Hello,

We make small roll feeders and indexing conveyors and sell them from a catalogue to packaging and print shops. Most of these shops have no control cabinet. We are looking for an integrated servo motor with gearbox, with its drive electronics in the same body, that bolts straight to the machine. We need 3,000 a year, at a works cost below 400 euros.

It runs from a 36 V DC supply and may draw 240 W continuously. Our controllers count 12 motor turns to one output turn; please keep that. At the output we need 4.5 N m continuously at 320 rpm, and 8.1 N m for starts of up to 2 seconds. Play at the output should stay below 30 arcminutes. The belt pulls 300 N sideways at the middle of the shaft, for 30,000 hours at an average of 100 rpm. Now and then the shaft sees 500 N sideways or a 600 N push on its end.

Our side plates leave a space 70 mm wide, 120 mm high and 330 mm long, shaft included and cables unplugged. One person fits the drive with one hand, so keep it under 3.2 kg.

The machine side is fixed: a 40 H7 register 3.5 mm deep, four M5 screws on a 52 mm circle, and pulleys for a 14 h7 shaft 30 mm long, with a 5 mm key and an M5 thread in its end. Our leads are fixed too: a two-pole ST-series power socket, an RS-485 bus looped through B-coded M12 plugs (one male and one female on the drive), a five-pole M8 lead with home, limit and halt signals, a three-pole M8 lead from the stop button, and an M4 earth screw. The stop button has two 24 V channels, and either one alone must take the torque off.

The shops are dusty, with some splashing: IP54, up to 40 °C.

Kind regards

**Design reasoning**

**What the shaft asks of the motor**

With 94% gear efficiency, 8.1 N m at the output needs 8.1 / (12 × 0.94) = 0.72 N m at the rotor. The continuous 4.5 N m needs 0.40 N m, and 320 rpm means 3,840 rpm at the motor. The hardest mechanical load is the belt: it pulls 20 mm in front of the mounting face, outside both output bearings.

**Twelve to one in 70 mm**

A single planetary stage is the shortest gearbox. At 12:1, three planets of module 0.7 clear each other only with a sun of 11 teeth or more, which needs a ring of about 85 mm, and the space is 70 mm wide. Module 0.5 brings the ring down to about 60 mm, but the sun still has only 11 teeth and is undercut.

Two stages fit easily. Both use one ring of 72 teeth, module 0.7. Suns of 36 and 24 teeth give 3 × 4 = 12. One broach cuts the whole ring, and straight teeth keep the hobbing simple; both choices serve the cost aim.

At peak torque each output planet loads its pin with 8.1 / (3 × 0.0168) = 161 N, or 80 N per mesh. Over a 10 mm face that is about 34 MPa at the tooth root, where case-hardened planets stand about 300. Suns and planets are 16MnCr5, hobbed and case hardened, with their bores or shank ground. Planets run on needle cages over ground 100Cr6 pins. The first carrier is turned 42CrMo4; the closing plates are laser cut with reamed pin holes.

Sun and planet teeth are 0.025 mm thinner than nominal and the ring's gaps 0.06 mm wider, so the output carrier can tilt under belt pull. This gives 14 arcminutes in the output stage and 12 / 4 = 3 from the input stage.

**Holding the output shaft**

Two sealed 6003 bearings sit 11.5 mm apart between centres. A 300 N pull puts 300 × 35 / 11.5 = 913 N on the front one. With a dynamic rating of about 6.0 kN that gives 284 million turns, or 47,000 hours at 100 rpm. At 500 N it carries 1.5 kN, under its static rating of about 3.2 kN.

A circlip between the outer rings holds the shaft both ways, with a spacer between the inner rings. A 600 N push bears on the shaft's 0.4 mm deep circlip groove at about 30 MPa, against a yield above 400, and is well under the 1.6 kN that the front bearing may take lengthwise.

Shaft and output carrier are one 42CrMo4 forging, so there is no joint to slip. At the end of the keyway, 500 N bends the shaft with about 31 MPa. Even four times that, for the notch, is half the 250 or so that the steel stands in endless turning.

The ring barrel is heat-treated 42CrMo4 tube, broached right through; its 53 mm end bores clear the 52.15 mm tooth roots. Both flanges are 6061, machined from bar. They slip into the barrel with 0.03 mm play and retaining compound, because a press fit would squeeze the bearing seats. A pin clocks each flange, and countersunk screws lock them. At 8.1 N m the output bond sees about 0.3 MPa.

**A motor that still pulls at 3,840 rpm**

A 57 mm stepper is cheap, but with 50 pole pairs it needs 3,200 Hz at this speed, and its inductance uses up the 36 V. A six-pole magnet motor needs 192 Hz.

The stator has nine teeth and 72 stamped sheets of 0.5 mm, making a 36 mm stack. Each tooth carries 16 turns of 0.95 mm wire. I estimate 0.074 N m per ampere, less about 0.02 N m of iron and friction losses, so 0.45 N m at 6.4 A and 0.72 N m at 10 A. At 4,300 rpm the winding generates about 27 V between lines, which leaves room below 36 V. That gives 5.1 N m at 358 rpm.

The body is a sawn 6063 extrusion, heated to 180 °C and shrunk on the stack with 0.07 mm interference. At 130 °C the aluminium has outgrown the steel by 0.06 mm, so a dowel keys the stack as well. The end shields are die-cast A380 with turned registers. Six magnets are bonded to a turned C45 shaft and banded with aramid, between brass rings that are drilled for balance.

**Coupling that can be undone**

A slit hub takes the first sun and the 9 mm motor shaft in one ground bore. A collar with an M4 screw clamps it. At 4.5 N m, which calls for a grade 12.9 screw, it pulls about 5.6 kN and holds roughly 0.1 × 5,600 × 0.009 = 5 N m against the 0.72 needed. The screw is reached through a plugged hole in the milled adapter.

**Electronics behind, connectors on top**

Putting all the electronics on the motor would shorten the unit. The motor is 91 mm long, and the power and connection boards side by side need 103 mm. Stacked, the extra board and its 17 mm plug raise the height to about 126 mm, over the 120 allowed.

So the housing goes behind the motor. The control board faces the shaft end, where its encoder chip reads a magnet across 1 mm. The machines have home switches, so a single-turn encoder is enough and saves a separate multi-turn unit. The power board sits on the finned rear cover, with its six MOSFETs against a thermal pad. The connection board lies under the lid, which carries power, bus and earth; the two M8 sockets are in the rear wall.

Housing, cover and lid are die-cast A380: at 3,000 a year, casting pays for their ribs, posts and pockets, and only sealing faces, seats and holes are machined. The gaskets are die-cut nitrile.

Power and phase leads are AWG 16 on 15 A and 12 A plugs. The leads to lid and cover have slack, so the lid can stand on its rear rim and the cover can lie behind the housing while they are plugged in. One stop channel cuts the gate drivers' 12 V, the other their enable line.

A current-time limit alone can't tell when dust blocks the cooling. So a thermistor is glued to the end of the lowest coil, and its two leads pass beside the phase leads to a plug on the control board. The processor cuts the current at 130 °C, 25 K below the rating of the class F wire, or if a thermistor lead breaks.

**Building and repairing**

The motor is closed with four tie screws, then takes the control board, housing, cover, connection board and lid. The gearbox is built from the output flange backwards; the first carrier and the input end are turned by hand until they mesh. Four screws and the clamp join the two halves. In service either half can be exchanged.

**Check against the brief**

- Ratio 12:1: met.
- 4.5 N m at 320 rpm: calculated 5.1 N m at 358 rpm; to be tested hot.
- 8.1 N m for 2 s: gears and clamp carry it, and the current limit allows 3 s; motor torque, estimated at just the 0.72 N m needed, to be tested; if it falls short, the stack or the 10 A limit must grow.
- 240 W: 191 W at the shaft plus an estimated 47 W of losses leave 2 W spare; to be tested, and the top speed lowered if it draws more. 4.5 N m at 320 rpm is 151 W at the shaft, so even with the same losses it needs only about 198 W.
- Play under 30 arcminutes: 17 from the teeth, an estimated 25 at most with needle play; to be tested.
- Belt load for 30,000 hours: output bearings 47,000 hours; life of gears, needles and grease to be tested.
- 500 N and 600 N: shaft, output bearings and circlip groove carry them, by the figures above; free running of the gears at 500 N to be tested.
- Space: met for the bare drive, at 61 mm wide, 107.5 high and 294 long in 70 × 120 × 330; whether the guard for its hot case fits the 9 mm of width left is to be checked.
- Mass: met for the bare drive, at 2.8 kg of 3.2; to be checked with the guard.
- Flange, shaft and leads: met, with a 40 h7 pilot 3 mm long, four M5 on 52 mm, a 14 h7 shaft 30 mm long with key and M5 thread, and a matching connection for each lead.
- Either stop channel removes torque: planned as above, but the gate drivers and stop circuit aren't in the model yet; to be drawn and tested.
- IP54: to be tested. The adapter's joints are metal to metal, without gaskets; they still need the sealant used on the motor's shields.
- 40 °C: missed as drawn, and the ratings at this heat are to be tested. I estimate a case rise of 42 K, so the case is too hot to touch. Before release it needs a guard that keeps hands off the 82 °C metal and fits the space and mass left; how much cooling that costs has to be tested.
- 3,000 a year: the processes suit it.
- 400 euros: not costed; that has to be done before release. The shared ring, straight teeth, single-turn encoder and castings serve it.

Trade-offs: there is no brake, so a load can turn the shaft with the power off. Where a load could run back or drop, the driven roller needs a spring-applied brake that closes on power loss, on a stop signal and whenever the drive cuts its own current; its torque has to be worked out, and it adds to that machine's cost. Large inertias or hanging loads need a braking resistor on the supply. The thermistor sits on one coil. When the motor holds a load at standstill, another phase can run hotter, so a current limit for standstill has to be worked out, and the cut-off has to be tested there too. The model still lacks the guard, the roller's brake, the gate drivers and the stop circuit. The gear case is bonded, so it is replaced and not repaired.

design.py (build123d, millimetres) builds the pieces and their assembly, and ends with product, the parts list, where each made piece names the folder of its shop programs. Its other words: bodies: what moves as one, the first standing still; joins: how the copies of a body hold; joints: a tree, each at 0 in the pose drawn; couples: gears, screws, belts and cables; cables: drawn only; order: each copy with the way it comes from, and how far; show: about six seconds of the product at work; stands: false if it is held, hung or bolted down; mounted: what a wall, door or bench holds; planet: wheels on a carrier; in_place: wound, tied or threaded where it sits; carries: the load of its use; yearly: how many are made in a year; spec: the ratings, loads, sizes and flows of such a product; drives: what moves each axis; tools: tool points with their payload. Part 1 of 3:

FILE: design.py
"""Integrated servo drive: 36 V six-pole motor, encoder, drive electronics and a 12:1 planetary gearbox."""
import math

from build123d import *


# ---- General. Names that end in _Y are places along the axis, measured from the mounting face.
AXIS_HEIGHT = 30
PRESS = 0.02  # interference of the suns, ground on both sides
SEAT, SMALL_SEAT = 0.01, 0.007  # k5 bearing seats
HUB_SEAT = 0.002  # the first sun's shank swells it to k5
SLIP = 0.02  # pilots and spigots
BOND = 0.06  # glue gap, on the diameter
LEAD = 0.3  # lead-in chamfer
STOCK = 0.5  # machining stock on die castings
PITCH = {2.5: 0.45, 3: 0.5, 4: 0.7, 5: 0.8, 10: 0.75, 12: 1}
CLEAR = {2.5: 2.7, 3: 3.4, 4: 4.5}
SUNK_HEAD = {3: 6.72, 4: 8.96}  # ISO 10642
GASKET_T, GASKET_GAP, GASKET_W = 1.5, 1.2, 3.1

# ---- Bearings: bore, outside, width, inner ring's shoulder. All have C3 play; the shim is picked to set the output's end play
B6003, B6000, B608 = (17, 35, 10, 22.8), (10, 26, 8, 15.1), (8, 22, 7, 12.5)
SEAL_D, SEAL_T, BALL_R = 32, 0.6, 1.8
SHAFT_CLIP = (16.2, 1.1, 1)  # DIN 471 17: groove diameter, groove width, thickness
BORE_CLIP = (37, 1.6, 1.5)  # DIN 472 35
SHOULDER_D, SHIM_T = 22, 0.2
FRONT_BEARING_Y = -1.5
SPACER_Y = FRONT_BEARING_Y + B6003[2]
BACK_BEARING_Y = SPACER_Y + BORE_CLIP[2]
SHOULDER_Y = BACK_BEARING_Y + B6003[2]

# ---- Output face, as on planetary gearboxes of size 60: pilot 40 h7, four M5 on 52, shaft 14 h7
GEAR_D, PILOT_D, PILOT_L = 60, 39.99, 3
MOUNT_PCD, MOUNT_THREAD, MOUNT_DEPTH, MOUNT_MOUTH = 52, 5, 8, 5.8
SHAFT_D, SHAFT_TIP_Y, SHAFT_STEP_Y = 13.99, -35, -5
CENTRE_THREAD, CENTRE_DEPTH, CENTRE_MOUTH = 5, 12.5, 8.1  # DIN 332 D M5
KEY_W, KEY_L, KEY_Y, KEY_TURN = 5, 25, -20, -30  # DIN 6885 A
KEYWAY_W, KEYWAY_FLOOR = 4.98, 4
CLIP_TURN = 16

# ---- Gear case
BARREL_Y, INPUT_FLANGE_Y, ADAPTER_Y, MOTOR_Y = 13, 59.5, 67.5, 83.5
BARREL_L, INPUT_FLANGE_T, ADAPTER_T = INPUT_FLANGE_Y - BARREL_Y, ADAPTER_Y - INPUT_FLANGE_Y, MOTOR_Y - ADAPTER_Y
BARREL_BORE, SPIGOT_D, INPUT_SPIGOT_L = 53, 52.97, 8.5  # a bonded slip fit, which leaves the bearing seats round
RING_FROM_Y, RING_TO_Y, RING_LEAD = 21, 50, 1.5
LOCK_PIN_D, LOCK_PIN_L, LOCK_PIN_TURN, LOCK_PIN_INSET, LOCK_SLOT_W = 3, 8, -90, 2.2, 3.2  # a pin clocks each flange in a slot of the barrel
LOCK_PIN_YS, LOCK_PIN_DEPTH = (BARREL_Y + LOCK_PIN_INSET, INPUT_FLANGE_Y - LOCK_PIN_INSET), 5.4
LOCK_SCREW_Y, LOCK_SCREW_TURN, LOCK_SCREW_L, LOCK_SCREW_SINK, LOCK_SCREW_DEPTH = 54.5, 90, 8, 0.25, 6
FLANGE_SCREW_Y, FLANGE_SCREW_TURNS = 17.2, (-160, -20)
INPUT_FLANGE_BEVEL, ADAPTER_BEVEL = 3, 3.7
CORNER_PITCH, CORNER_BORE, CORNER_SINK, CORNER_DEPTH = 50, 6, 4.5, 5.8
ADAPTER_BORE, ADAPTER_SPIGOT_L = 42, 2
INPUT_BEARING_Y, INPUT_LIP_D = 53, 31
INPUT_CLIP_Y = INPUT_BEARING_Y + B6003[2]
ACCESS_D = 8
LABEL_Y, LABEL_L, LABEL_T, LABEL_FROM, LABEL_SPAN = 29, 14, 0.1, 127, 70

# ---- Gears: (1 + 72 / 36) x (1 + 72 / 24) = 12, greased for life
MODULE, PRESSURE_ANGLE, BACKLASH, TOOTH_LEAD = 0.7, 20, 0.025, 0.5
RING_BACKLASH = 0.06  # the ring's wider gaps let the output carrier tilt under a side load
RING_TEETH, RING_TIP_D, PLANETS = 72, 49.2, 3
WASHER_T, END_PLAY, PLATE_T, CARRIER_D = 0.2, 0.1, 1.5, 46


class Stage:
    """The sizes of one planetary stage; y is the carrier's face."""

    def __init__(self, sun, width, y, carrier_t, race_d, pin_d, press, bore, plate_bore):
        self.sun, self.width, self.y, self.carrier_t = sun, width, y, carrier_t
        self.race_d, self.pin_d, self.press, self.bore, self.plate_bore = race_d, pin_d, press, bore, plate_bore
        self.planet = (RING_TEETH - sun) // 2
        self.orbit = MODULE * (sun + self.planet) / 2
        self.ratio = 1 + RING_TEETH / sun
        self.span = width + 2 * (WASHER_T + END_PLAY)
        self.planet_y = y + WASHER_T + END_PLAY


OUTPUT = Stage(sun=24, width=10, y=25.5, carrier_t=5, race_d=6, pin_d=5, press=0.025, bore=9, plate_bore=20)
INPUT = Stage(sun=36, width=7, y=41, carrier_t=3, race_d=4, pin_d=3, press=0.02, bore=7, plate_bore=28)
SECOND_SUN_L, SECOND_SUN_BORE = 12.2, 10
FIRST_SUN_L, FIRST_SUN_SHANK, SHANK_R = 9.2, 11, 0.8

# ---- Clamp between motor and gearbox
HUB_Y = INPUT.planet_y + FIRST_SUN_L
HUB_L, HUB_SEAT_L, HUB_NECK_D, HUB_SLIT, HUB_SLIT_L, HUB_SAW_D = 30, 15, 14, 1, 14, 63
COLLAR_D, COLLAR_BORE, COLLAR_L, COLLAR_SLIT = 30, 12, 10, 1.5
CLAMP_OFFSET, CLAMP_SEAT, CLAMP_BORE = 9.5, 4, 7.5
CLAMP_Y = HUB_Y + HUB_L - COLLAR_L / 2
COLLAR_PIN_D, COLLAR_PIN_L, COLLAR_PIN_TURN, COLLAR_PIN_SEAT = 2, 10, -90, 2.4  # holds the collar's slit over the hub's
COUNTER_D, COUNTER_R, COUNTER_TURNS = 6, 10.5, (-165, -59)  # two holes balance slit, counterbore and screw

# ---- Motor case: flange 57 with four holes on a 47.1 square
MOTOR_W, MOTOR_BEVEL, MOTOR_FLANGE_T = 57, 2.8, 6
MOTOR_PILOT_D, MOTOR_PILOT_L, MOTOR_RECESS, MOTOR_SHAFT_D, MOTOR_SHAFT_L = 50, 1.6, 2, 9, 20
MOTOR_PITCH, MOTOR_HOLE, MOTOR_THREAD_DEPTH = 47.1, 5.2, 7.4
BODY_Y, REAR_SHIELD_Y, HOUSING_Y = 102, 142.5, 176
FRONT_SHIELD_L, BODY_L, REAR_SHIELD_L = BODY_Y - MOTOR_Y, REAR_SHIELD_Y - BODY_Y, HOUSING_Y - GASKET_GAP - REAR_SHIELD_Y
RIB_W, RIB_R, NOTCH_R = 38, 3, 4
CONE_D, CONE_L = 66.4, 5.5
TIE_PITCH, TIE_SINK, TIE_DEPTH = (30, 49), 4, 7.5
WINDING_ROOM_D, FRONT_SPIGOT_L, REAR_SPIGOT_L = 47.4, 1.5, 1.8
FRONT_LIP_D, FRONT_LIP_Z, FRONT_FLOOR_Z, FRONT_BOSS_D, FRONT_BOSS_Z, SPRING_GAP = 12, 1.5, 2, 33, 11.5, 1
REAR_WALL_Z, REAR_FLOOR_Z, TOWER_D, TOWER_Z, TOWER_LIP_D, TOWER_LIP_T = 5, 9, 29, 28.5, 18, 2.5
SPACER_PITCH, LOBE_D, SPACER_L, SPACER_DEPTH = (30, 16), 7.4, 10, 5.5
RETAINER_SIZE, RETAINER_R = (38, 27), 5
LEAD_R, LEAD_TURNS = 19, (-130, -90, -50)
LEAD_WINDOW_W, LEAD_WINDOW_FROM, LEAD_WINDOW_SPAN = 8, -123, 66  # the phase plug passes through it

# ---- Stator and rotor: nine teeth, six poles
STATOR_D, STATOR_BORE, SLOTS, LAMINATION_T, LAMINATIONS = 50, 27, 9, 0.5, 72
STACK_L, STACK_Y, STATOR_TURN = LAMINATION_T * LAMINATIONS, BODY_Y + FRONT_SPIGOT_L, 90
SHRINK = 0.07  # the body is put on at 180 C, and still grips at 130
NOTCH_W, NOTCH_FLOOR, NOTCH_TURN, DOWEL_D, DOWEL_L, DOWEL_Y = 2.1, 23.9, 180, 2, 4, 135.5  # a dowel in the body keys the stack
SLOT_HALF, SLOT_FLOOR, SLOT_R = [(13, 1.1), (14.4, 1.1), (14.8, 3), (21, 5.25)], 21.8, 0.3
INSULATOR_D, INSULATOR_BORE, INSULATOR_T, GUIDE_T, GUIDE_H = 46.2, 28, 1.5, 1.2, 3.6
TAB_R, TAB_SIZE, TAB_L = 21.1, (1, 1.4), 2
COIL_FROM, COIL_TO, COIL_GAP, COIL_T, WIRE_D = 15.4, 20.6, 5.2, (2.8, 3.6), 0.95
THERMISTOR_R, THERMISTOR_SIZE, THERMISTOR_PITCH = 16.7, (2, 3.6, 2), 1.2  # on the end of the lowest coil, inside its phase lead
POLES, YOKE_D, MAGNET_D, BAND_D, MAGNET_W = 6, 20, 25.4, 26, 9.3  # at this width, evenly spaced, the magnets hardly cog
BALANCE_BORE, BALANCE_L, FRONT_NECK_D, REAR_NECK_D = 14, 4, 13, 11
TRIM_HOLES, TRIM_D, TRIM_R = 6, 2, 9.8  # the finished rotor is balanced to G2.5 by drilling these wider
MOTOR_BEARING_Y = MOTOR_Y + FRONT_LIP_Z + SPRING_GAP
TOWER_Y = REAR_SHIELD_Y + TOWER_Z
HOLDER_L, HOLDER_SOCKET, HOLDER_GRIP, HOLDER_FLOOR, HOLDER_VENT = 9, 5.5, 5, 6.9, 5
SENSE_D, SENSE_T, SENSE_POCKET = 6, 2.5, 6.1

# ---- Electronics housing, measured from its front face and from the axis
BOX_L, BOX_TOP, BOX_BEVEL, BOX_R = 73, 56.5, 3, 2
BOX_PARTING, UPPER_DRAFT, LOWER_DRAFT, CORE_DRAFT = MOTOR_W / 2, 0.9, 0.65, 1.8
TUNNEL_L, TUNNEL_W, TUNNEL_BEVEL, TUNNEL_R, GASKET_BEVEL = 56, 49, 6, 3, 7.8
POCKET_W, POCKET_FROM, POCKET_TO, POCKET_BEVEL = 50.8, 3.9, 70, 6.5
DECK_Z, LEDGE_Z, LEDGE_FROM = 28, 31.2, 53
WINDOW_W, WINDOW_FROM, WINDOW_TO = 31, 10, 49
PANEL_W, PANEL_H, PANEL_T, PANEL_R, PANEL_RECESS = 41.4, 24.6, 0.5, 1, 1.3
BOLT_PITCH, SLEEVE_D, SLEEVE_L = 49, 4.5, 5
SLEEVE_SINK = (SLEEVE_L - GASKET_GAP) / 2
BOARD_THREAD_DEPTH, BOLT_DEPTH, LID_THREAD_DEPTH = 5.1, 10.5, 7
M8_PITCH, M8_Z, M8_FACE_Y, M8_SEAT_D = 34, 44, 72.3, 15  # sockets for the stop and the inputs, in the rear wall
M8_THREAD, M8_THREAD_L, M8_TAIL, M8_L = 10, 4.5, 5.5, 10.5

# ---- Finned rear cover
COVER_Y = HOUSING_Y + TUNNEL_L + GASKET_GAP
COVER_W, COVER_T, COVER_BEVEL = 55.6, 4, 2.2
FINS, FIN_PITCH, FIN_T, FIN_L, SHORT_FIN_L = 7, 6.3, 3, 53, 38
FIN_H = HOUSING_Y + BOX_L - COVER_Y - COVER_T
POST_PITCH, POST_D, POST_H = (38, 31), 5.9, 3.5
FET_ROW, FET_PITCH, FET_SIZE, PAD_SIZE, PAD_R = -7.3, 6.2, (5, 6, 1), (37, 6.6), 0.8

# ---- Lid and what stands on it, measured from its front edge
LID_H, LID_WALL, LID_R = 5, 2.5, 2
LID_Z = AXIS_HEIGHT + BOX_TOP
LID_TOP = LID_Z + LID_H
LID_PITCH, LID_NOTCH_Z, LID_NOTCH_R = (50, 64), 3.2, 3.4
SPOT_FACE, LID_SEAT_D, EARTH_SEAT_D = 0.3, 6, 11  # bare seats, which carry the earth into the housing
LID_SEAT_Z = LID_NOTCH_Z - SPOT_FACE
LUG_AT, LUG_D, LUG_Z, GUARD_W, GUARD_X = (22.3, 34), 3.7, -2.5, 3, -21.6  # a lid that is turned round lands on the guard rib
LID_GASKET_SIZE, LID_GASKET_BEVEL, LID_GASKET_R = (54.6, 70.6), 8.2, 5
POWER_AT, POWER_SCREWS, POWER_HOLE = (-7.5, 26), 24, 12
POWER_FLANGE_T, POWER_W, POWER_H, POWER_PINS, POWER_TAIL = 2.5, 16, 12.5, 5, 7
POWER_GASKET_W, POWER_GASKET_R = 19, 2
M12_PITCH, M12_Y, M12_THREAD, M12_THREAD_L, M12_TAIL = 24, 57, 12, 6, 7
EARTH_AT, EARTH_BOSS_D, EARTH_BOSS_Z = (21.2, 18), 8, -3.6
EARTH_DEPTH, EARTH_BOSS_SHIFT, INLET_DEPTH, INLET_BOSS_Z = 5.3, 1.05, 4.2, -1.6  # blind, to keep the lid tight
LAMPS, LAMP_D = [(-11.1, 9.5), (-7.4, 9.5)], 2

# ---- Boards and their plugs, each in its board's own coordinates
BOARD_T, BOARD_W, BOARD_BEVEL = 1.6, 47, 7.5
CONTROL_Y = TOWER_Y + PLATE_T + SPACER_L
CONTROL_NOTCH = (22, 6.5)
LINK_SIZE, LINK_BEVEL, LINK_Y, LINK_Z = (48, 56), 4.5, 34.5, 32.5
LINK_SCREWS = [(x, y) for x in (-19.5, 19.5) for y in (-20, 13.5)]
LINK_NOTCHES = [((6, -28), (18, 18)), ((-24, 4.5), (31, 9))]
SIGNAL_PITCH, SIGNAL_MATED, POWER_PITCH, POWER_MATED = 1.25, 7.3, 3.96, 17  # JST GH and Hirose DF63
CONTROL_HEADERS = {"drive": (0, -12.5, 180), "link": (-6, 17.5, 0), "thermistor": (15, -18.1, 180)}
POWER_HEADERS = {"control": (0, 8, 0), "motor": (0, -17.2, 180)}
LINK_HEADERS = {"control": (6, -14.5, 180), "bus in": (-11.5, 24, 0), "bus out": (11.5, 24, 0), "supply": (17.5, -4, 90), "drive": (2.5, 4.5, 90),
                "stop": (17, 5.5, 0), "inputs": (-17, -4.3, 0)}
SUPPLY_PADS, SUPPLY_PAD_PITCH, SUPPLY_PAD_HOLE = (-10.7, 16.5), 5.4, 1.7
CAPACITORS, CAPACITOR_D, CAPACITOR_H = [(-0.5, 17), (10.2, 17)], 10, 12.5
PROCESSOR_AT = (0, 2)
PIN_HOLE, PIN_ROW, PEG_HOLE, PEG_AT = 1.8, 0.05, 1.6, (1.5, -3.2)  # Hirose DF63
POWER_LEAD_D, SIGNAL_LEAD_D = 1.8, 0.8  # AWG 16 and AWG 28, thin-wall ETFE

BASE = (Align.CENTER, Align.CENTER, Align.MIN)
HANG = (Align.CENTER, Align.CENTER, Align.MAX)


# ================================================================ Sketches and features that pieces share
def polar(radius, angle):
    return radius * math.cos(math.radians(angle)), radius * math.sin(math.radians(angle))


def grid(x, y=None):
    """The four corners of a hole pattern."""
    return [(i * x / 2, j * (y or x) / 2) for i, j in ((-1, -1), (1, -1), (1, 1), (-1, 1))]


def contour(steps):
    """The (radius, z) corners of a turned section given as (diameter, z); a third number chamfers that corner."""
    corners = [Vector(s[0] / 2, s[1]) for s in steps]
    points = []
    for k, (step, here) in enumerate(zip(steps, corners)):
        beside = (corners[k - 1], corners[(k + 1) % len(corners)])
        points += [here + (other - here).normalized() * step[2] for other in beside] if len(step) > 2 else [here]
    return [(p.X, p.Y) for p in points]


def half_section(steps):
    with BuildSketch(Plane.XZ) as section:
        with BuildLine():
            Polyline(contour(steps), close=True)
        make_face()
    return section.sketch


def ring_steps(bore, outside, length, inner=LEAD, outer=LEAD):
    return [(bore, 0, inner), (outside, 0, outer), (outside, length, outer), (bore, length, inner)]


def octagon(width, height, bevel, radius=0):
    with BuildSketch() as outline:
        Rectangle(width, height)
        chamfer(outline.vertices(), bevel)
        if radius:
            fillet(outline.vertices(), radius)
    return outline.sketch


def inset_bevel(bevel, by):
    """The corner bevel of an octagon whose sides are all moved inward."""
    return bevel - by * (2 - math.sqrt(2))


def ribbed_section():
    """The motor's square with its corners recessed for the flange screws."""
    with BuildSketch() as outline:
        RectangleRounded(MOTOR_W, RIB_W, RIB_R)
        RectangleRounded(RIB_W, MOTOR_W, RIB_R)
        fillet(outline.vertices().sort_by_distance((0, 0, 0))[:4], NOTCH_R)
    return outline.sketch


def tip_d(teeth):
    return MODULE * (teeth + 2)


def flank_angle(teeth, radius, thicker):
    """Half the angle that an involute tooth takes up at this radius."""
    pitch_r, alpha = MODULE * teeth / 2, math.radians(PRESSURE_ANGLE)
    here = math.acos(min(1, pitch_r * math.cos(alpha) / radius))
    return math.degrees((math.pi * MODULE / 2 + thicker) / (2 * pitch_r) + math.tan(alpha) - alpha - math.tan(here) + here)


def toothed(teeth, root, tip, thicker):
    """An outline with involute teeth, the first of them on +x."""
    start = max(root, MODULE * teeth / 2 * math.cos(math.radians(PRESSURE_ANGLE)))
    radii = [start + (tip - start) * share for share in (0, 0.15, 0.4, 0.7, 1)]
    step = 360 / teeth

    def on(radius, side, turn=0):
        return polar(radius, turn + side * flank_angle(teeth, radius, thicker))

    with BuildLine() as tooth:
        for side in (-1, 1):
            Spline([on(r, side) for r in radii])
            if start > root:
                Line(on(root, side), on(start, side))
        ThreePointArc(on(tip, -1), on(tip, 0), on(tip, 1))
        ThreePointArc(on(root, 1), on(root, 0, step / 2), on(root, -1, step))
    with BuildSketch() as outline:
        make_face([edge.rotate(Axis.Z, k * step) for k in range(teeth) for edge in tooth.edges()])
    return outline.sketch


def spur(teeth):
    return toothed(teeth, MODULE * (teeth / 2 - 1.25), tip_d(teeth) / 2, -BACKLASH)


def ring_gaps():
    return toothed(RING_TEETH, RING_TIP_D / 2 - 0.1, MODULE * (RING_TEETH / 2 + 1.25), RING_BACKLASH)


def drill_depth(thread, depth):
    return depth + 1.6 * PITCH[thread]


def tapped_hole(thread, depth):
    """A blind thread and its core hole, at the current locations."""
    Cylinder(thread / 2, depth, align=HANG, mode=Mode.SUBTRACT)
    Cylinder((thread - PITCH[thread]) / 2, drill_depth(thread, depth), align=HANG, mode=Mode.SUBTRACT)


def led_hole(d, depth):
    """A flat-bottomed hole with a lead-in, at the current locations."""
    Cylinder(d / 2, depth, align=HANG, mode=Mode.SUBTRACT)
    Cone(d / 2, d / 2 + LEAD, LEAD, align=HANG, mode=Mode.SUBTRACT)


def under(z):
    """A face that looks along -z."""
    return Plane((0, 0, z), x_dir=(1, 0, 0), z_dir=(0, 0, -1))


def radial(radius, angle, z):
    """A place on a round face, looking outward."""
    return Plane((*polar(radius, angle), z), x_dir=(0, 0, 1), z_dir=(*polar(1, angle), 0))


# ================================================================ Gearbox
OUTPUT_FLANGE = [
    (B6003[1], -PILOT_L, LEAD), (PILOT_D, -PILOT_L, LEAD), (PILOT_D, 0), (GEAR_D, 0, 0.4), (GEAR_D, BARREL_Y, 0.2),
    (SPIGOT_D, BARREL_Y), (SPIGOT_D, SHOULDER_Y, 0.5), (B6003[1], SHOULDER_Y, 0.5),
    (B6003[1], SPACER_Y + BORE_CLIP[1]), (BORE_CLIP[0], SPACER_Y + BORE_CLIP[1]), (BORE_CLIP[0], SPACER_Y), (B6003[1], SPACER_Y)]


def make_output_flange():
    with BuildPart() as flange:
        revolve(half_section(OUTPUT_FLANGE), Axis.Z)
        with Locations(under(0)), PolarLocations(MOUNT_PCD / 2, 4, 45):
            tapped_hole(MOUNT_THREAD, MOUNT_DEPTH)
            CounterSinkHole(MOUNT_THREAD / 2, MOUNT_MOUTH / 2, MOUNT_DEPTH, 90)
        with Locations(*[radial(SPIGOT_D / 2, turn, FLANGE_SCREW_Y) for turn in FLANGE_SCREW_TURNS]):
            tapped_hole(3, LOCK_SCREW_DEPTH)
        with Locations(radial(SPIGOT_D / 2, LOCK_PIN_TURN, LOCK_PIN_YS[0])):
            Hole(LOCK_PIN_D / 2, LOCK_PIN_DEPTH)
    return flange.part


SHAFT_GROOVE_Y = FRONT_BEARING_Y - SHIM_T - SHAFT_CLIP[1]
DISC_Y = OUTPUT.y - OUTPUT.carrier_t
OUTPUT_SHAFT = [
    (0, SHAFT_TIP_Y), (SHAFT_D, SHAFT_TIP_Y, 0.7), (SHAFT_D, SHAFT_STEP_Y), (B6003[0] + SEAT, SHAFT_STEP_Y, 0.4),
    (B6003[0] + SEAT, SHAFT_GROOVE_Y), (SHAFT_CLIP[0], SHAFT_GROOVE_Y), (SHAFT_CLIP[0], SHAFT_GROOVE_Y + SHAFT_CLIP[1]),
    (B6003[0] + SEAT, SHAFT_GROOVE_Y + SHAFT_CLIP[1]), (B6003[0] + SEAT, SHOULDER_Y), (SHOULDER_D, SHOULDER_Y),
    (SHOULDER_D + 1, DISC_Y), (CARRIER_D, DISC_Y, LEAD), (CARRIER_D, OUTPUT.y, LEAD), (0, OUTPUT.y)]


def make_output_shaft():
    """Shaft and output carrier are one forging."""
    with BuildPart() as shaft:
        revolve(half_section(OUTPUT_SHAFT), Axis.Z)
        with Locations(under(SHAFT_TIP_Y)):
            tapped_hole(CENTRE_THREAD, CENTRE_DEPTH)
            CounterSinkHole(CENTRE_THREAD / 2, CENTRE_MOUTH / 2, CENTRE_DEPTH, 60)
        with BuildSketch(radial(KEYWAY_FLOOR, 0, KEY_Y)):
            SlotOverall(KEY_L + 0.1, KEYWAY_W)
        extrude(amount=KEY_W, mode=Mode.SUBTRACT)
        with Locations((0, 0, OUTPUT.y)), PolarLocations(OUTPUT.orbit, PLANETS):
            CounterSinkHole(OUTPUT.pin_d / 2, OUTPUT.pin_d / 2 + 0.2, OUTPUT.carrier_t, 90)
    return shaft.part


BEARING_SPACER = ring_steps(B6003[0] + 0.1, SHOULDER_D, BORE_CLIP[2], 0.1, 0.1)


def make_bearing_spacer():
    with BuildPart() as spacer:
        revolve(half_section(BEARING_SPACER), Axis.Z)
    return spacer.part


RING_BARREL = [
    (BARREL_BORE, 0, 0.5), (GEAR_D, 0, 0.2), (GEAR_D, BARREL_L, 0.2), (BARREL_BORE, BARREL_L, 0.5),
    (BARREL_BORE, RING_TO_Y - BARREL_Y), (RING_TIP_D, RING_TO_Y - BARREL_Y, RING_LEAD),
    (RING_TIP_D, RING_FROM_Y - BARREL_Y, RING_LEAD), (BARREL_BORE, RING_FROM_Y - BARREL_Y)]
BARREL_SCREWS = [(4, LOCK_SCREW_TURN, LOCK_SCREW_Y), *[(3, turn, FLANGE_SCREW_Y) for turn in FLANGE_SCREW_TURNS]]  # thread, angle, place


def make_ring_barrel():
    """One internal toothing serves both stages."""
    with BuildPart() as barrel:
        revolve(half_section(RING_BARREL), Axis.Z)
        for d, turn, y in BARREL_SCREWS:
            with Locations(radial(GEAR_D / 2 - LOCK_SCREW_SINK, turn, y - BARREL_Y)):
                CounterSinkHole(CLEAR[d] / 2, SUNK_HEAD[d] / 2, 5, 90)
        with BuildSketch(radial(GEAR_D / 2, LOCK_PIN_TURN, 0)), Locations((0, 0), (BARREL_L, 0)):
            SlotCenterToCenter(2 * LOCK_PIN_INSET, LOCK_SLOT_W)
        extrude(amount=-4, mode=Mode.SUBTRACT)
        extrude(ring_gaps(), BARREL_L, dir=(0, 0, 1), mode=Mode.SUBTRACT)
    return barrel.part


def gear_rim(teeth, width):
    """The teeth, chamfered at both ends so that they find their mesh."""
    over = 0.5
    blank = [(0, 0), (tip_d(teeth) + 2 * over, 0, TOOTH_LEAD + over), (tip_d(teeth) + 2 * over, width, TOOTH_LEAD + over), (0, width)]
    with BuildPart() as rim:
        extrude(spur(teeth), width, dir=(0, 0, 1))
        revolve(half_section(blank), Axis.Z, mode=Mode.INTERSECT)
    return rim.part


def bored_gear(teeth, width, bore):
    with BuildPart() as gear:
        add(gear_rim(teeth, width))
        Hole(bore / 2)
        chamfer(gear.edges().filter_by(GeomType.CIRCLE).sort_by(SortBy.RADIUS)[:2], LEAD)
    return gear.part


def make_output_planet():
    return bored_gear(OUTPUT.planet, OUTPUT.width, OUTPUT.bore)


def make_input_planet():
    return bored_gear(INPUT.planet, INPUT.width, INPUT.bore)


def make_second_sun():
    return bored_gear(OUTPUT.sun, SECOND_SUN_L, SECOND_SUN_BORE)


def make_first_sun():
    with BuildPart() as sun:
        add(gear_rim(INPUT.sun, FIRST_SUN_L))
        Cylinder((MOTOR_SHAFT_D + PRESS) / 2, FIRST_SUN_L + FIRST_SUN_SHANK, align=BASE)
        root = sun.edges().filter_by(GeomType.CIRCLE).sort_by(SortBy.RADIUS)[:2].sort_by(Axis.Z)[0]
        fillet(root, SHANK_R)
        chamfer(sun.edges().sort_by(Axis.Z)[-1], 0.5)
    return sun.part


def pin_steps(stage):
    """The needles run on the middle; its shoulders space the closing plate from the carrier."""
    end, race, foot, top = stage.pin_d + stage.press, stage.race_d - 0.01, 0.2 - stage.carrier_t, stage.span + PLATE_T
    return [(0, foot), (end, foot, LEAD), (end, 0), (race, 0), (race, stage.span), (end, stage.span), (end, top, 0.2), (0, top)]


def make_output_pin():
    with BuildPart() as pin:
        revolve(half_section(pin_steps(OUTPUT)), Axis.Z)
    return pin.part


def make_input_pin():
    with BuildPart() as pin:
        revolve(half_section(pin_steps(INPUT)), Axis.Z)
    return pin.part


def closing_plate(stage):
    with BuildPart() as plate:
        with BuildSketch():
            Circle(CARRIER_D / 2)
            Circle(stage.plate_bore / 2, mode=Mode.SUBTRACT)
        extrude(amount=PLATE_T)
        with PolarLocations(stage.orbit, PLANETS):
            Hole(stage.pin_d / 2)
    return plate.part


def make_output_closing_plate():
    return closing_plate(OUTPUT)


def make_input_closing_plate():
    return closing_plate(INPUT)


STUB_L = SECOND_SUN_L + 0.2  # its end is the thrust button against the output carrier
FIRST_CARRIER = [
    (0, -STUB_L), (SECOND_SUN_BORE + PRESS, -STUB_L, 0.6), (SECOND_SUN_BORE + PRESS, 0),
    (CARRIER_D, 0, LEAD), (CARRIER_D, INPUT.carrier_t, LEAD), (0, INPUT.carrier_t)]


def make_first_carrier():
    with BuildPart() as carrier:
        revolve(half_section(FIRST_CARRIER), Axis.Z)
        with Locations((0, 0, INPUT.carrier_t)), PolarLocations(INPUT.orbit, PLANETS):
            CounterSinkHole(INPUT.pin_d / 2, INPUT.pin_d / 2 + 0.2, INPUT.carrier_t, 90)
    return carrier.part


HUB_GROOVE_Z = INPUT_CLIP_Y - HUB_Y
CLAMP_HUB = [
    (MOTOR_SHAFT_D, 0, SHANK_R + 0.1), (SHOULDER_D, 0, LEAD), (SHOULDER_D, INPUT_BEARING_Y - HUB_Y, 0.2), (B6003[0] + HUB_SEAT, INPUT_BEARING_Y - HUB_Y),
    (B6003[0] + HUB_SEAT, HUB_GROOVE_Z), (SHAFT_CLIP[0], HUB_GROOVE_Z), (SHAFT_CLIP[0], HUB_GROOVE_Z + SHAFT_CLIP[1]),
    (B6003[0] + HUB_SEAT, HUB_GROOVE_Z + SHAFT_CLIP[1]), (B6003[0] + HUB_SEAT, HUB_SEAT_L, LEAD), (HUB_NECK_D, HUB_SEAT_L),
    (HUB_NECK_D, HUB_L - COLLAR_L), (COLLAR_BORE - SLIP, HUB_L - COLLAR_L), (COLLAR_BORE - SLIP, HUB_L, LEAD), (MOTOR_SHAFT_D, HUB_L, 0.5)]


def make_clamp_hub():
    with BuildPart() as hub:
        revolve(half_section(CLAMP_HUB), Axis.Z)
        with Locations((0, 0, HUB_L - HUB_SLIT_L + HUB_SAW_D / 2)):
            Cylinder(HUB_SAW_D / 2, HUB_SLIT, rotation=(0, 90, 0), mode=Mode.SUBTRACT)
        with Locations(radial(COLLAR_BORE / 2, COLLAR_PIN_TURN, HUB_L - COLLAR_L / 2)):
            Hole(COLLAR_PIN_SEAT / 2, COLLAR_BORE / 2)
    return hub.part


CLAMP_COLLAR = ring_steps(COLLAR_BORE, COLLAR_D, COLLAR_L, 0.4)


def make_clamp_collar():
    with BuildPart() as collar:
        revolve(half_section(CLAMP_COLLAR), Axis.Z)
        with Locations(Plane((CLAMP_SEAT, CLAMP_OFFSET, COLLAR_L / 2), z_dir=(1, 0, 0))):
            Cylinder(CLAMP_BORE / 2, COLLAR_D, align=BASE, mode=Mode.SUBTRACT)
            Hole(CLEAR[4] / 2, CLAMP_SEAT)
            Hole(4 / 2, COLLAR_D)
        with Locations((0, COLLAR_D / 2, 0)):
            Box(COLLAR_SLIT, COLLAR_D, COLLAR_L, align=BASE, mode=Mode.SUBTRACT)
        with Locations(radial(COLLAR_D / 2, COLLAR_PIN_TURN, COLLAR_L / 2)):
            Hole(COLLAR_PIN_D / 2, COLLAR_D / 2)
        with Locations(*[polar(COUNTER_R, turn) for turn in COUNTER_TURNS]):
            Hole(COUNTER_D / 2)
    return collar.part


INPUT_GROOVE_Z = INPUT_CLIP_Y + END_PLAY - INPUT_FLANGE_Y
INPUT_FLANGE = [
    (INPUT_LIP_D, -INPUT_SPIGOT_L), (SPIGOT_D, -INPUT_SPIGOT_L, 0.4), (SPIGOT_D, 0), (SPIGOT_D, INPUT_FLANGE_T),
    (ADAPTER_BORE - SLIP, INPUT_FLANGE_T), (ADAPTER_BORE - SLIP, INPUT_FLANGE_T + ADAPTER_SPIGOT_L, LEAD),
    (B6003[1], INPUT_FLANGE_T + ADAPTER_SPIGOT_L, 0.5), (B6003[1], INPUT_GROOVE_Z + BORE_CLIP[1]),
    (BORE_CLIP[0], INPUT_GROOVE_Z + BORE_CLIP[1]), (BORE_CLIP[0], INPUT_GROOVE_Z), (B6003[1], INPUT_GROOVE_Z),
    (B6003[1], INPUT_BEARING_Y - INPUT_FLANGE_Y), (INPUT_LIP_D, INPUT_BEARING_Y - INPUT_FLANGE_Y)]


def make_input_flange():
    with BuildPart() as flange:
        extrude(octagon(GEAR_D, GEAR_D, INPUT_FLANGE_BEVEL), INPUT_FLANGE_T)
        chamfer(flange.edges().filter_by(Plane.XY), LEAD)
        Hole(CARRIER_D / 2)
        revolve(half_section(INPUT_FLANGE), Axis.Z)
        with Locations(under(0)), Locations(*grid(CORNER_PITCH)):
            led_hole(CORNER_BORE, CORNER_SINK)
            Hole(CLEAR[3] / 2, INPUT_FLANGE_T)
        with Locations(radial(SPIGOT_D / 2, LOCK_SCREW_TURN, LOCK_SCREW_Y - INPUT_FLANGE_Y)):
            tapped_hole(4, LOCK_SCREW_DEPTH)
        with Locations(radial(SPIGOT_D / 2, LOCK_PIN_TURN, LOCK_PIN_YS[1] - INPUT_FLANGE_Y)):
            Hole(LOCK_PIN_D / 2, LOCK_PIN_DEPTH)
    return flange.part


ADAPTER_BORES = [
    (0, 0), (ADAPTER_BORE + 1, 0), (ADAPTER_BORE, 0.5), (ADAPTER_BORE, ADAPTER_T - MOTOR_RECESS), (MOTOR_PILOT_D, ADAPTER_T - MOTOR_RECESS),
    (MOTOR_PILOT_D, ADAPTER_T - LEAD), (MOTOR_PILOT_D + 2 * LEAD, ADAPTER_T), (0, ADAPTER_T)]


def make_adapter_plate():
    with BuildPart() as adapter:
        extrude(octagon(GEAR_D, GEAR_D, ADAPTER_BEVEL), ADAPTER_T)
        chamfer(adapter.edges().filter_by(Plane.XY), LEAD)
        revolve(half_section(ADAPTER_BORES), Axis.Z, mode=Mode.SUBTRACT)
        with Locations(under(0)), Locations(*grid(CORNER_PITCH)):
            tapped_hole(3, CORNER_DEPTH)
        with Locations((0, 0, ADAPTER_T)), Locations(*grid(MOTOR_PITCH)):
            tapped_hole(4, MOTOR_THREAD_DEPTH)
        with Locations(Plane((GEAR_D / 2, CLAMP_OFFSET, CLAMP_Y - ADAPTER_Y), z_dir=(1, 0, 0))):
            Hole(ACCESS_D / 2, GEAR_D / 4)
    return adapter.part


# ================================================================ Motor
def front_shield_casting():
    top = FRONT_SHIELD_L + FRONT_SPIGOT_L + STOCK
    with BuildPart() as casting:
        with BuildSketch(Plane.XY.offset(MOTOR_FLANGE_T)):
            add(octagon(MOTOR_W, MOTOR_W, MOTOR_BEVEL))
        extrude(amount=-MOTOR_FLANGE_T - STOCK, taper=1.5)
        with BuildSketch(Plane.XY.offset(MOTOR_FLANGE_T)):
            add(ribbed_section())
        extrude(amount=FRONT_SHIELD_L - MOTOR_FLANGE_T + STOCK)
        draft(casting.faces().filter_by_position(Axis.Z, MOTOR_FLANGE_T + 1, FRONT_SHIELD_L), Plane.XY.offset(MOTOR_FLANGE_T), 1.2)
        with BuildSketch(under(0)):
            Circle(MOTOR_PILOT_D / 2 + STOCK)
        extrude(amount=MOTOR_PILOT_L + STOCK, taper=3)
        with BuildSketch(Plane.XY.offset(FRONT_SHIELD_L)):
            Circle(STATOR_D / 2 + STOCK)
        extrude(amount=FRONT_SPIGOT_L + STOCK, taper=3)
        with BuildSketch(under(top)):
            Circle(WINDING_ROOM_D / 2)
        extrude(amount=top - FRONT_FLOOR_Z, taper=2.3, mode=Mode.SUBTRACT)
        with BuildSketch(Plane.XY.offset(FRONT_FLOOR_Z)):
            Circle(FRONT_BOSS_D / 2)
        extrude(amount=FRONT_BOSS_Z - FRONT_FLOOR_Z, taper=3)
        fillet(casting.edges().filter_by(GeomType.CIRCLE).filter_by_position(Axis.Z, FRONT_FLOOR_Z - 0.1, FRONT_FLOOR_Z + 0.1), 1.5)
        with BuildSketch(under(FRONT_BOSS_Z)):
            Circle(B6000[1] / 2 - 0.3)
        extrude(amount=FRONT_BOSS_Z - FRONT_LIP_Z - STOCK, taper=3, mode=Mode.SUBTRACT)
        fillet(casting.edges(Select.LAST).sort_by(Axis.Z)[0], 0.8)
        with BuildSketch(under(FRONT_LIP_Z + STOCK)):
            Circle(FRONT_LIP_D / 2 - 0.3)
        extrude(amount=FRONT_LIP_Z + MOTOR_PILOT_L + 2 * STOCK, taper=4, mode=Mode.SUBTRACT)
    return casting.part


SWING_D = 84  # clears the corners of the square pieces
FRONT_SHIELD = [
    (FRONT_LIP_D, -MOTOR_PILOT_L), (MOTOR_PILOT_D - SLIP, -MOTOR_PILOT_L, LEAD), (MOTOR_PILOT_D - SLIP, 0), (SWING_D, 0),
    (SWING_D, FRONT_SHIELD_L), (STATOR_D - SLIP, FRONT_SHIELD_L), (STATOR_D - SLIP, FRONT_SHIELD_L + FRONT_SPIGOT_L, LEAD),
    (B6000[1] + 2, FRONT_SHIELD_L + FRONT_SPIGOT_L), (B6000[1] + 2, FRONT_BOSS_Z + 0.5), (B6000[1], FRONT_BOSS_Z - 0.5),
    (B6000[1], FRONT_LIP_Z), (FRONT_LIP_D, FRONT_LIP_Z)]


def make_front_shield():
    with BuildPart() as shield:
        add(front_shield_casting())
        revolve(half_section(FRONT_SHIELD), Axis.Z, mode=Mode.INTERSECT)
        with Locations(*grid(MOTOR_PITCH)):
            Hole(MOTOR_HOLE / 2)
        with Locations(under(0)), Locations(*grid(*TIE_PITCH)):
            CounterBoreHole(CLEAR[3] / 2, CORNER_BORE / 2, TIE_SINK)
    return shield.part


MOTOR_BODY = [(STATOR_D, 0, 0.4), (SWING_D, 0), (SWING_D, BODY_L), (STATOR_D, BODY_L, 0.4)]


def make_motor_body():
    with BuildPart() as body:
        extrude(ribbed_section(), BODY_L)
        revolve(half_section(MOTOR_BODY), Axis.Z, mode=Mode.INTERSECT)
        with Locations(*grid(*TIE_PITCH)):
            Hole(CLEAR[3] / 2 + 0.1)
        with Locations(radial(MOTOR_W / 2, STATOR_TURN + NOTCH_TURN, DOWEL_Y - BODY_Y)):
            Hole(DOWEL_D / 2, DOWEL_L)
    return body.part


REAR_SEAT_Z = TOWER_Z - B608[2]


def lead_window():
    """Flared both ways from the die's parting."""
    with BuildPart() as window:
        for end in (REAR_FLOOR_Z + 1, REAR_WALL_Z - 1.5):
            for z, flare in ((CONE_L, 0), (end, abs(end - CONE_L) / 10)):
                with BuildSketch(Plane.XY.offset(z)):
                    SlotArc(Edge.make_circle(LEAD_R, Plane.XY, LEAD_WINDOW_FROM, LEAD_WINDOW_FROM + LEAD_WINDOW_SPAN), LEAD_WINDOW_W + 2 * flare)
            loft(ruled=True)
    return window.part


def rear_shield_casting():
    rim, nose = REAR_SHIELD_L + STOCK, -REAR_SPIGOT_L - STOCK
    with BuildPart() as casting:
        for length in (rim - CONE_L, -CONE_L - STOCK):
            with BuildSketch(Plane.XY.offset(CONE_L)):
                add(octagon(MOTOR_W, MOTOR_W, MOTOR_BEVEL))
            extrude(amount=length, taper=1)
        revolve(half_section([(CONE_D - 2, -1), (SWING_D, -1), (SWING_D, (SWING_D - CONE_D) / 2)]), Axis.Z, mode=Mode.SUBTRACT)
        with BuildSketch(under(0)):
            Circle(STATOR_D / 2 + STOCK)
        extrude(amount=-nose, taper=3)
        with BuildSketch(under(rim)):
            add(octagon(TUNNEL_W, TUNNEL_W, TUNNEL_BEVEL, TUNNEL_R))
        extrude(amount=rim - REAR_FLOOR_Z, taper=2, mode=Mode.SUBTRACT)
        with BuildSketch(Plane.XY.offset(REAR_FLOOR_Z)) as tower:
            Circle(TOWER_D / 2)
            with Locations(*grid(*SPACER_PITCH)):
                Circle(LOBE_D / 2)
            fillet([v for v in tower.vertices() if abs(math.hypot(v.X, v.Y) - TOWER_D / 2) < 0.01 and abs(v.Y) > 1], 1)
        extrude(amount=TOWER_Z + STOCK - REAR_FLOOR_Z, taper=2)
        with BuildSketch(Plane.XY.offset(nose)):
            Circle(WINDING_ROOM_D / 2)
        extrude(amount=REAR_WALL_Z - nose, taper=3.5, mode=Mode.SUBTRACT)
        fillet(casting.edges().filter_by(GeomType.CIRCLE).filter_by_position(Axis.Z, REAR_WALL_Z - 0.01, REAR_WALL_Z + 0.01), 1.2)
        fillet(casting.edges().filter_by_position(Axis.Z, REAR_FLOOR_Z - 0.01, REAR_FLOOR_Z + 0.01), 0.8)
        with BuildSketch(Plane.XY.offset(REAR_WALL_Z)):
            Circle(B608[1] / 2)
        extrude(amount=REAR_SEAT_Z - TOWER_LIP_T - REAR_WALL_Z, taper=2.6, mode=Mode.SUBTRACT)
        with BuildSketch(under(TOWER_Z + STOCK)):
            Circle(B608[1] / 2 - 0.3)
        extrude(amount=B608[2], taper=3.5, mode=Mode.SUBTRACT)
        with BuildSketch(under(REAR_SEAT_Z + STOCK)):
            Circle(TOWER_LIP_D / 2 - 0.3)
        extrude(amount=TOWER_LIP_T + STOCK, taper=5, mode=Mode.SUBTRACT)
        add(lead_window(), mode=Mode.SUBTRACT)
    return casting.part


REAR_SHIELD = [
    (TOWER_LIP_D, -REAR_SPIGOT_L), (STATOR_D - SLIP, -REAR_SPIGOT_L, LEAD), (STATOR_D - SLIP, 0), (SWING_D, 0), (SWING_D, REAR_SHIELD_L),
    (TUNNEL_W - 5, REAR_SHIELD_L), (TUNNEL_W - 5, TOWER_Z), (B608[1], TOWER_Z, LEAD), (B608[1], REAR_SEAT_Z), (TOWER_LIP_D, REAR_SEAT_Z)]


def make_rear_shield():
    with BuildPart() as shield:
        add(rear_shield_casting())
        revolve(half_section(REAR_SHIELD), Axis.Z, mode=Mode.INTERSECT)
        with Locations(under(0)), Locations(*grid(*TIE_PITCH)):
            tapped_hole(3, TIE_DEPTH)
        with Locations((0, 0, TOWER_Z)), Locations(*grid(*SPACER_PITCH)):
            tapped_hole(3, SPACER_DEPTH)
        with Locations((0, 0, REAR_SHIELD_L)), Locations(*grid(BOLT_PITCH)):
            tapped_hole(3, BOLT_DEPTH)
            led_hole(SLEEVE_D, SLEEVE_SINK)
    return shield.part


SLOT = [*[(x, -y) for x, y in SLOT_HALF], (SLOT_FLOOR, 0), *SLOT_HALF[::-1]]


def stator_slots():
    with BuildSketch() as slots:
        with PolarLocations(0, SLOTS):
            Polygon(*SLOT, align=None)
        fillet(slots.vertices(), SLOT_R)
    return slots.sketch


def make_stator_lamination():
    with BuildPart() as lamination:
        with BuildSketch():
            Circle((STATOR_D + SHRINK) / 2)
            Circle(STATOR_BORE / 2, mode=Mode.SUBTRACT)
            add(stator_slots(), mode=Mode.SUBTRACT)
            with PolarLocations(NOTCH_FLOOR + NOTCH_W / 2, 1, NOTCH_TURN):
                RectangleRounded(NOTCH_W, NOTCH_W, SLOT_R, mode=Mode.SUBTRACT)
        extrude(amount=LAMINATION_T)
    return lamination.part


def make_end_insulator():
    """Carries the coils over the end of the stack; three tabs clock it in the slots."""
    with BuildPart() as insulator:
        with BuildSketch():
            Circle(INSULATOR_D / 2)
            Circle(INSULATOR_BORE / 2, mode=Mode.SUBTRACT)
            add(stator_slots(), mode=Mode.SUBTRACT)
            with PolarLocations(INSULATOR_BORE / 2, SLOTS):
                Rectangle(3, 2 * SLOT_HALF[2][1], mode=Mode.SUBTRACT)
        extrude(amount=INSULATOR_T + GUIDE_H)
        with BuildSketch(Plane.XY.offset(INSULATOR_T)):
            Circle(INSULATOR_D / 2 - GUIDE_T)
            Circle(INSULATOR_BORE / 2 + GUIDE_T, mode=Mode.SUBTRACT)
        extrude(amount=GUIDE_H, mode=Mode.SUBTRACT)
        with PolarLocations(TAB_R + TAB_SIZE[0] / 2, 3):
            Box(2 * TAB_SIZE[0], TAB_SIZE[1], INSULATOR_T, align=BASE)
        with PolarLocations(TAB_R, 3):
            Box(*TAB_SIZE, TAB_L, align=HANG)
    return insulator.part


YOKE_Z, ROTOR_SHOULDER_Z, ROTOR_SEAT_Z = STACK_Y - MOTOR_Y, MOTOR_BEARING_Y + B6000[2] - MOTOR_Y, TOWER_Y - B608[2] - MOTOR_Y
ROTOR_END_Z = ROTOR_SEAT_Z + B608[2] + HOLDER_GRIP

ROTOR_SHAFT = [
    (0, -MOTOR_SHAFT_L), (MOTOR_SHAFT_D - 0.01, -MOTOR_SHAFT_L, 0.5), (MOTOR_SHAFT_D - 0.01, 0), (B6000[0] + SMALL_SEAT, 1),
    (B6000[0] + SMALL_SEAT, ROTOR_SHOULDER_Z), (FRONT_NECK_D, ROTOR_SHOULDER_Z), (FRONT_NECK_D, YOKE_Z - BALANCE_L - 1),
    (BALANCE_BORE - BOND, YOKE_Z - BALANCE_L), (BALANCE_BORE - BOND, YOKE_Z), (YOKE_D, YOKE_Z, 0.2), (YOKE_D, YOKE_Z + STACK_L, 0.2),
    (BALANCE_BORE - BOND, YOKE_Z + STACK_L), (BALANCE_BORE - BOND, YOKE_Z + STACK_L + BALANCE_L + 0.5, 0.5),
    (REAR_NECK_D, YOKE_Z + STACK_L + BALANCE_L + 0.5), (REAR_NECK_D, ROTOR_SEAT_Z), (B608[0] + SMALL_SEAT, ROTOR_SEAT_Z),
    (B608[0] + SMALL_SEAT, ROTOR_SEAT_Z + B608[2] - 0.2), (B608[0] - BOND / 2, ROTOR_SEAT_Z + B608[2]), (B608[0] - BOND / 2, ROTOR_END_Z, 0.5), (0, ROTOR_END_Z)]


def make_rotor_shaft():
    with BuildPart() as shaft:
        revolve(half_section(ROTOR_SHAFT), Axis.Z)
    return shaft.part


BALANCE_RING = ring_steps(BALANCE_BORE, MAGNET_D, BALANCE_L, 0.4)


def make_balance_ring():
    with BuildPart() as ring:
        revolve(half_section(BALANCE_RING), Axis.Z)
        with PolarLocations(TRIM_R, TRIM_HOLES):
            Hole(TRIM_D / 2)
    return ring.part


def make_retaining_plate():
    with BuildPart() as plate:
        with BuildSketch():
            RectangleRounded(*RETAINER_SIZE, RETAINER_R)
        extrude(amount=PLATE_T)
        Hole(TOWER_LIP_D / 2)
        with Locations(*grid(*SPACER_PITCH)):
            Hole(CLEAR[3] / 2)
    return plate.part


MAGNET_HOLDER = [
    (B608[0], 0, LEAD), (REAR_NECK_D, 0, 0.2), (REAR_NECK_D, HOLDER_L, LEAD), (SENSE_POCKET, HOLDER_L, LEAD),
    (SENSE_POCKET, HOLDER_FLOOR), (HOLDER_VENT, HOLDER_FLOOR), (HOLDER_VENT, HOLDER_SOCKET), (B608[0], HOLDER_SOCKET)]


def make_magnet_holder():
    with BuildPart() as holder:
        revolve(half_section(MAGNET_HOLDER), Axis.Z)
    return holder.part


# ================================================================ Electronics housing
LID_SCREWS = [(x, BOX_L / 2 + y) for x, y in grid(*LID_PITCH)]
M12_AT = [(side * M12_PITCH / 2, M12_Y) for side in (-1, 1)]
M8_AT = [(side * M8_PITCH / 2, M8_Z) for side in (1, -1)]
POWER_SCREWS_AT = [(POWER_AT[0] + side * POWER_SCREWS / 2, POWER_AT[1]) for side in (-1, 1)]


def tunnel_half(side):
    """What the front (-1) or the rear (1) slide forms: the room for the boards, and a lead for each bolt hole."""
    length = TUNNEL_L / 2 + 2 * STOCK
    mouth = Plane((0, TUNNEL_L / 2 + side * length, 0), x_dir=(1, 0, 0), z_dir=(0, -side, 0))
    with BuildPart() as room:
        with BuildSketch(mouth):
            add(octagon(TUNNEL_W, TUNNEL_W, TUNNEL_BEVEL, TUNNEL_R))
        extrude(amount=length, taper=CORE_DRAFT)
        with BuildSketch(mouth), Locations(*grid(BOLT_PITCH)):
            Circle(CLEAR[3] / 2 + 0.1)
        extrude(amount=10, taper=3)
    return room.part


def housing_casting():
    with BuildPart() as casting:
        with BuildSketch(Plane.XY.offset(BOX_PARTING)), Locations((0, TUNNEL_L / 2)):
            Rectangle(MOTOR_W, TUNNEL_L + 4 * STOCK)
        extrude(amount=-MOTOR_W, taper=LOWER_DRAFT)
        chamfer(casting.edges().group_by(Axis.Z)[0].filter_by(lambda edge: abs(edge.center().X) > 1), MOTOR_BEVEL)
        with BuildSketch(Plane.XY.offset(BOX_PARTING)), Locations((0, BOX_L / 2)):
            add(octagon(MOTOR_W, BOX_L, BOX_BEVEL, BOX_R))
        extrude(amount=BOX_TOP - BOX_PARTING, taper=UPPER_DRAFT)
        with BuildSketch(Plane.XY.offset(BOX_TOP)):
            RectangleRounded(PANEL_W + 1.4, 2 * PANEL_RECESS, 0.6)
        extrude(amount=-PANEL_H - 0.4, taper=UPPER_DRAFT, mode=Mode.SUBTRACT)
        with BuildPart(mode=Mode.SUBTRACT) as pocket:
            with BuildSketch(Plane.XY.offset(BOX_TOP)) as mouth:
                with Locations((0, (POCKET_FROM + POCKET_TO) / 2)):
                    add(octagon(POCKET_W, POCKET_TO - POCKET_FROM, POCKET_BEVEL, 3))
                with Locations((GUARD_X, BOX_L - LUG_AT[1])):
                    RectangleRounded(POCKET_W / 4, GUARD_W, 0.8, align=(Align.MAX, Align.CENTER), mode=Mode.SUBTRACT)
                fillet(mouth.vertices().sort_by_distance((-POCKET_W / 2, BOX_L - LUG_AT[1], 0))[:2], 2)
            extrude(amount=DECK_Z - BOX_TOP, taper=CORE_DRAFT)
            with BuildSketch(Plane.XY.offset(DECK_Z)), Locations((0, LEDGE_FROM)):
                Rectangle(MOTOR_W, BOX_L - LEDGE_FROM, align=(Align.CENTER, Align.MIN))
            extrude(amount=LEDGE_Z - DECK_Z, taper=6, mode=Mode.SUBTRACT)
            with BuildSketch(Plane.XY.offset(DECK_Z)), Locations((0, LINK_Y)), Locations(*LINK_SCREWS):
                Circle(POST_D / 2 + 0.2)
            extrude(amount=LINK_Z - DECK_Z, taper=5, mode=Mode.SUBTRACT)
            fillet(pocket.edges().group_by(Axis.Z)[0], 0.6)
        add([tunnel_half(-1), tunnel_half(1)], mode=Mode.SUBTRACT)
        with BuildSketch(Plane.XY.offset(DECK_Z)), Locations((0, (WINDOW_FROM + WINDOW_TO) / 2)):
            RectangleRounded(WINDOW_W, WINDOW_TO - WINDOW_FROM, 2)
        extrude(amount=-5, taper=5, mode=Mode.SUBTRACT)
    return casting.part


def make_electronics_housing():
    with BuildPart() as housing:
        add(housing_casting())
        for y, out in ((0, -1), (TUNNEL_L, 1)):
            end = Plane((0, y, 0), x_dir=(1, 0, 0), z_dir=(0, out, 0))
            with BuildSketch(end):
                Rectangle(MOTOR_W + 2, MOTOR_W)
            extrude(amount=3 * STOCK, mode=Mode.SUBTRACT)
            with Locations(end), Locations(*grid(BOLT_PITCH)):
                led_hole(SLEEVE_D, SLEEVE_SINK)
                Cylinder(CLEAR[3] / 2, TUNNEL_L / 2, align=HANG, mode=Mode.SUBTRACT)
        with Locations(Plane((0, M8_FACE_Y, 0), x_dir=(-1, 0, 0), z_dir=(0, 1, 0))), Locations(*M8_AT):
            Cylinder(M8_SEAT_D / 2, BOX_L - M8_FACE_Y, align=BASE, mode=Mode.SUBTRACT)
            Hole(M8_THREAD / 2, M8_TAIL + 1.5)
        with Locations((0, 0, BOX_TOP)), Locations(*LID_SCREWS):
            tapped_hole(3, LID_THREAD_DEPTH)
        with Locations((0, LINK_Y, LINK_Z)), Locations(*LINK_SCREWS):
            tapped_hole(2.5, BOARD_THREAD_DEPTH)
    return housing.part


PEDESTAL_H = POST_H - FET_SIZE[2] - GASKET_GAP


def rear_cover_casting():
    with BuildPart() as casting:
        extrude(octagon(COVER_W, COVER_W, COVER_BEVEL, 2), COVER_T, taper=2.5)
        with BuildSketch(Plane.XY.offset(COVER_T)):
            with GridLocations(FIN_PITCH, 0, FINS, 1):
                SlotOverall(FIN_L, FIN_T, rotation=90)
            with GridLocations(FIN_PITCH * (FINS + 1), 0, 2, 1):
                SlotOverall(SHORT_FIN_L, FIN_T, rotation=90)
        extrude(amount=FIN_H, taper=2.7)
        floor = casting.faces().filter_by(Plane.XY).filter_by_position(Axis.Z, COVER_T - 0.1, COVER_T + 0.1)[0]
        fillet([edge for wire in floor.inner_wires() for edge in wire.edges()], 0.8)
        with BuildSketch(), Locations(*grid(*POST_PITCH)):
            Circle(POST_D / 2)
        extrude(amount=-POST_H, taper=4)
        with BuildSketch(), Locations((0, FET_ROW)):
            RectangleRounded(PAD_SIZE[0] + 0.6, PAD_SIZE[1] + 0.6, 1)
        extrude(amount=-PEDESTAL_H, taper=6)
    return casting.part


def make_rear_cover():
    with BuildPart() as cover:
        add(rear_cover_casting())
        with Locations(under(0)), Locations(*grid(BOLT_PITCH)):
            led_hole(SLEEVE_D, SLEEVE_SINK)
            Hole(CLEAR[3] / 2, COVER_T)
        with Locations(under(-POST_H)), Locations(*grid(*POST_PITCH)):
            tapped_hole(2.5, BOARD_THREAD_DEPTH)
    return cover.part


def lid_gasket_line(inset):
    return octagon(LID_GASKET_SIZE[0] - 2 * inset, LID_GASKET_SIZE[1] - 2 * inset, inset_bevel(LID_GASKET_BEVEL, inset), LID_GASKET_R - inset)


def lid_casting():
    with BuildPart() as casting:
        with BuildSketch(), Locations((0, BOX_L / 2)):
            RectangleRounded(MOTOR_W, BOX_L, LID_R)
        extrude(amount=LID_H, taper=2.2)
        fillet(casting.edges().group_by(Axis.Z)[-1], 0.6)
        with BuildSketch(Plane.XY.offset(LID_H)), Locations((0, BOX_L / 2)), Locations(*grid(LID_PITCH[0] + 6, LID_PITCH[1] + 6)):
            RectangleRounded(2 * LID_NOTCH_R + 6, 2 * LID_NOTCH_R + 6, LID_NOTCH_R)
        extrude(amount=LID_NOTCH_Z - LID_H, taper=6, mode=Mode.SUBTRACT)
        with BuildSketch(), Locations((0, BOX_L / 2)):
            add(lid_gasket_line(-0.3))
        extrude(amount=GASKET_GAP, taper=8, mode=Mode.SUBTRACT)
        with BuildPart(mode=Mode.SUBTRACT):
            with BuildSketch(Plane.XY.offset(GASKET_GAP)), Locations((0, BOX_L / 2)):
                add(lid_gasket_line(GASKET_W))
            extrude(amount=LID_H - LID_WALL - GASKET_GAP, taper=8)
            with BuildSketch(Plane.XY.offset(LID_H - LID_WALL)), Locations(*M12_AT):
                Circle(M12_THREAD / 2 + 3)
            extrude(amount=LID_WALL - LID_H, taper=8, mode=Mode.SUBTRACT)
        with BuildSketch(Plane.XY.offset(LID_H - LID_WALL)), Locations(*POWER_SCREWS_AT):
            Circle(POST_D / 2)
        extrude(amount=INLET_BOSS_Z - LID_H + LID_WALL, taper=4)
        with BuildSketch(Plane.XY.offset(LID_H - LID_WALL)), Locations((EARTH_AT[0] - EARTH_BOSS_SHIFT, EARTH_AT[1])):
            Circle(EARTH_BOSS_D / 2)
        extrude(amount=EARTH_BOSS_Z - LID_H + LID_WALL, taper=2.3)
        with BuildSketch(Plane.XY.offset(LID_H - LID_WALL)), Locations(LUG_AT):
            Circle(LUG_D / 2)
        extrude(amount=LUG_Z - LID_H + LID_WALL, taper=4)
        with BuildSketch():
            with Locations(POWER_AT):
                Circle(POWER_HOLE / 2 + 0.4)
            with Locations(*M12_AT):
                Circle(M12_THREAD / 2 - 0.8)
        extrude(amount=LID_H, taper=5, mode=Mode.SUBTRACT)
    return casting.part


def make_connector_lid():
    with BuildPart() as lid:
        add(lid_casting())
        for places, d in ((LID_SCREWS, CLEAR[3]), (M12_AT, M12_THREAD), (LAMPS, LAMP_D)):
            with Locations(*places):
                Hole(d / 2)
        with Locations((0, 0, LID_H)), Locations(*POWER_SCREWS_AT):
            tapped_hole(2.5, INLET_DEPTH)
        with Locations((0, 0, LID_SEAT_Z)), Locations(*LID_SCREWS):
            Cylinder(LID_SEAT_D / 2, LID_H, align=BASE, mode=Mode.SUBTRACT)
        with Locations((*EARTH_AT, LID_H - SPOT_FACE)):
            Cylinder(EARTH_SEAT_D / 2, SPOT_FACE, align=BASE, mode=Mode.SUBTRACT)
            tapped_hole(4, EARTH_DEPTH)
    return lid.part


def make_front_panel():
    with BuildPart() as panel:
        with BuildSketch():
            RectangleRounded(PANEL_W, PANEL_H, PANEL_R)
        extrude(amount=PANEL_T)
    return panel.part
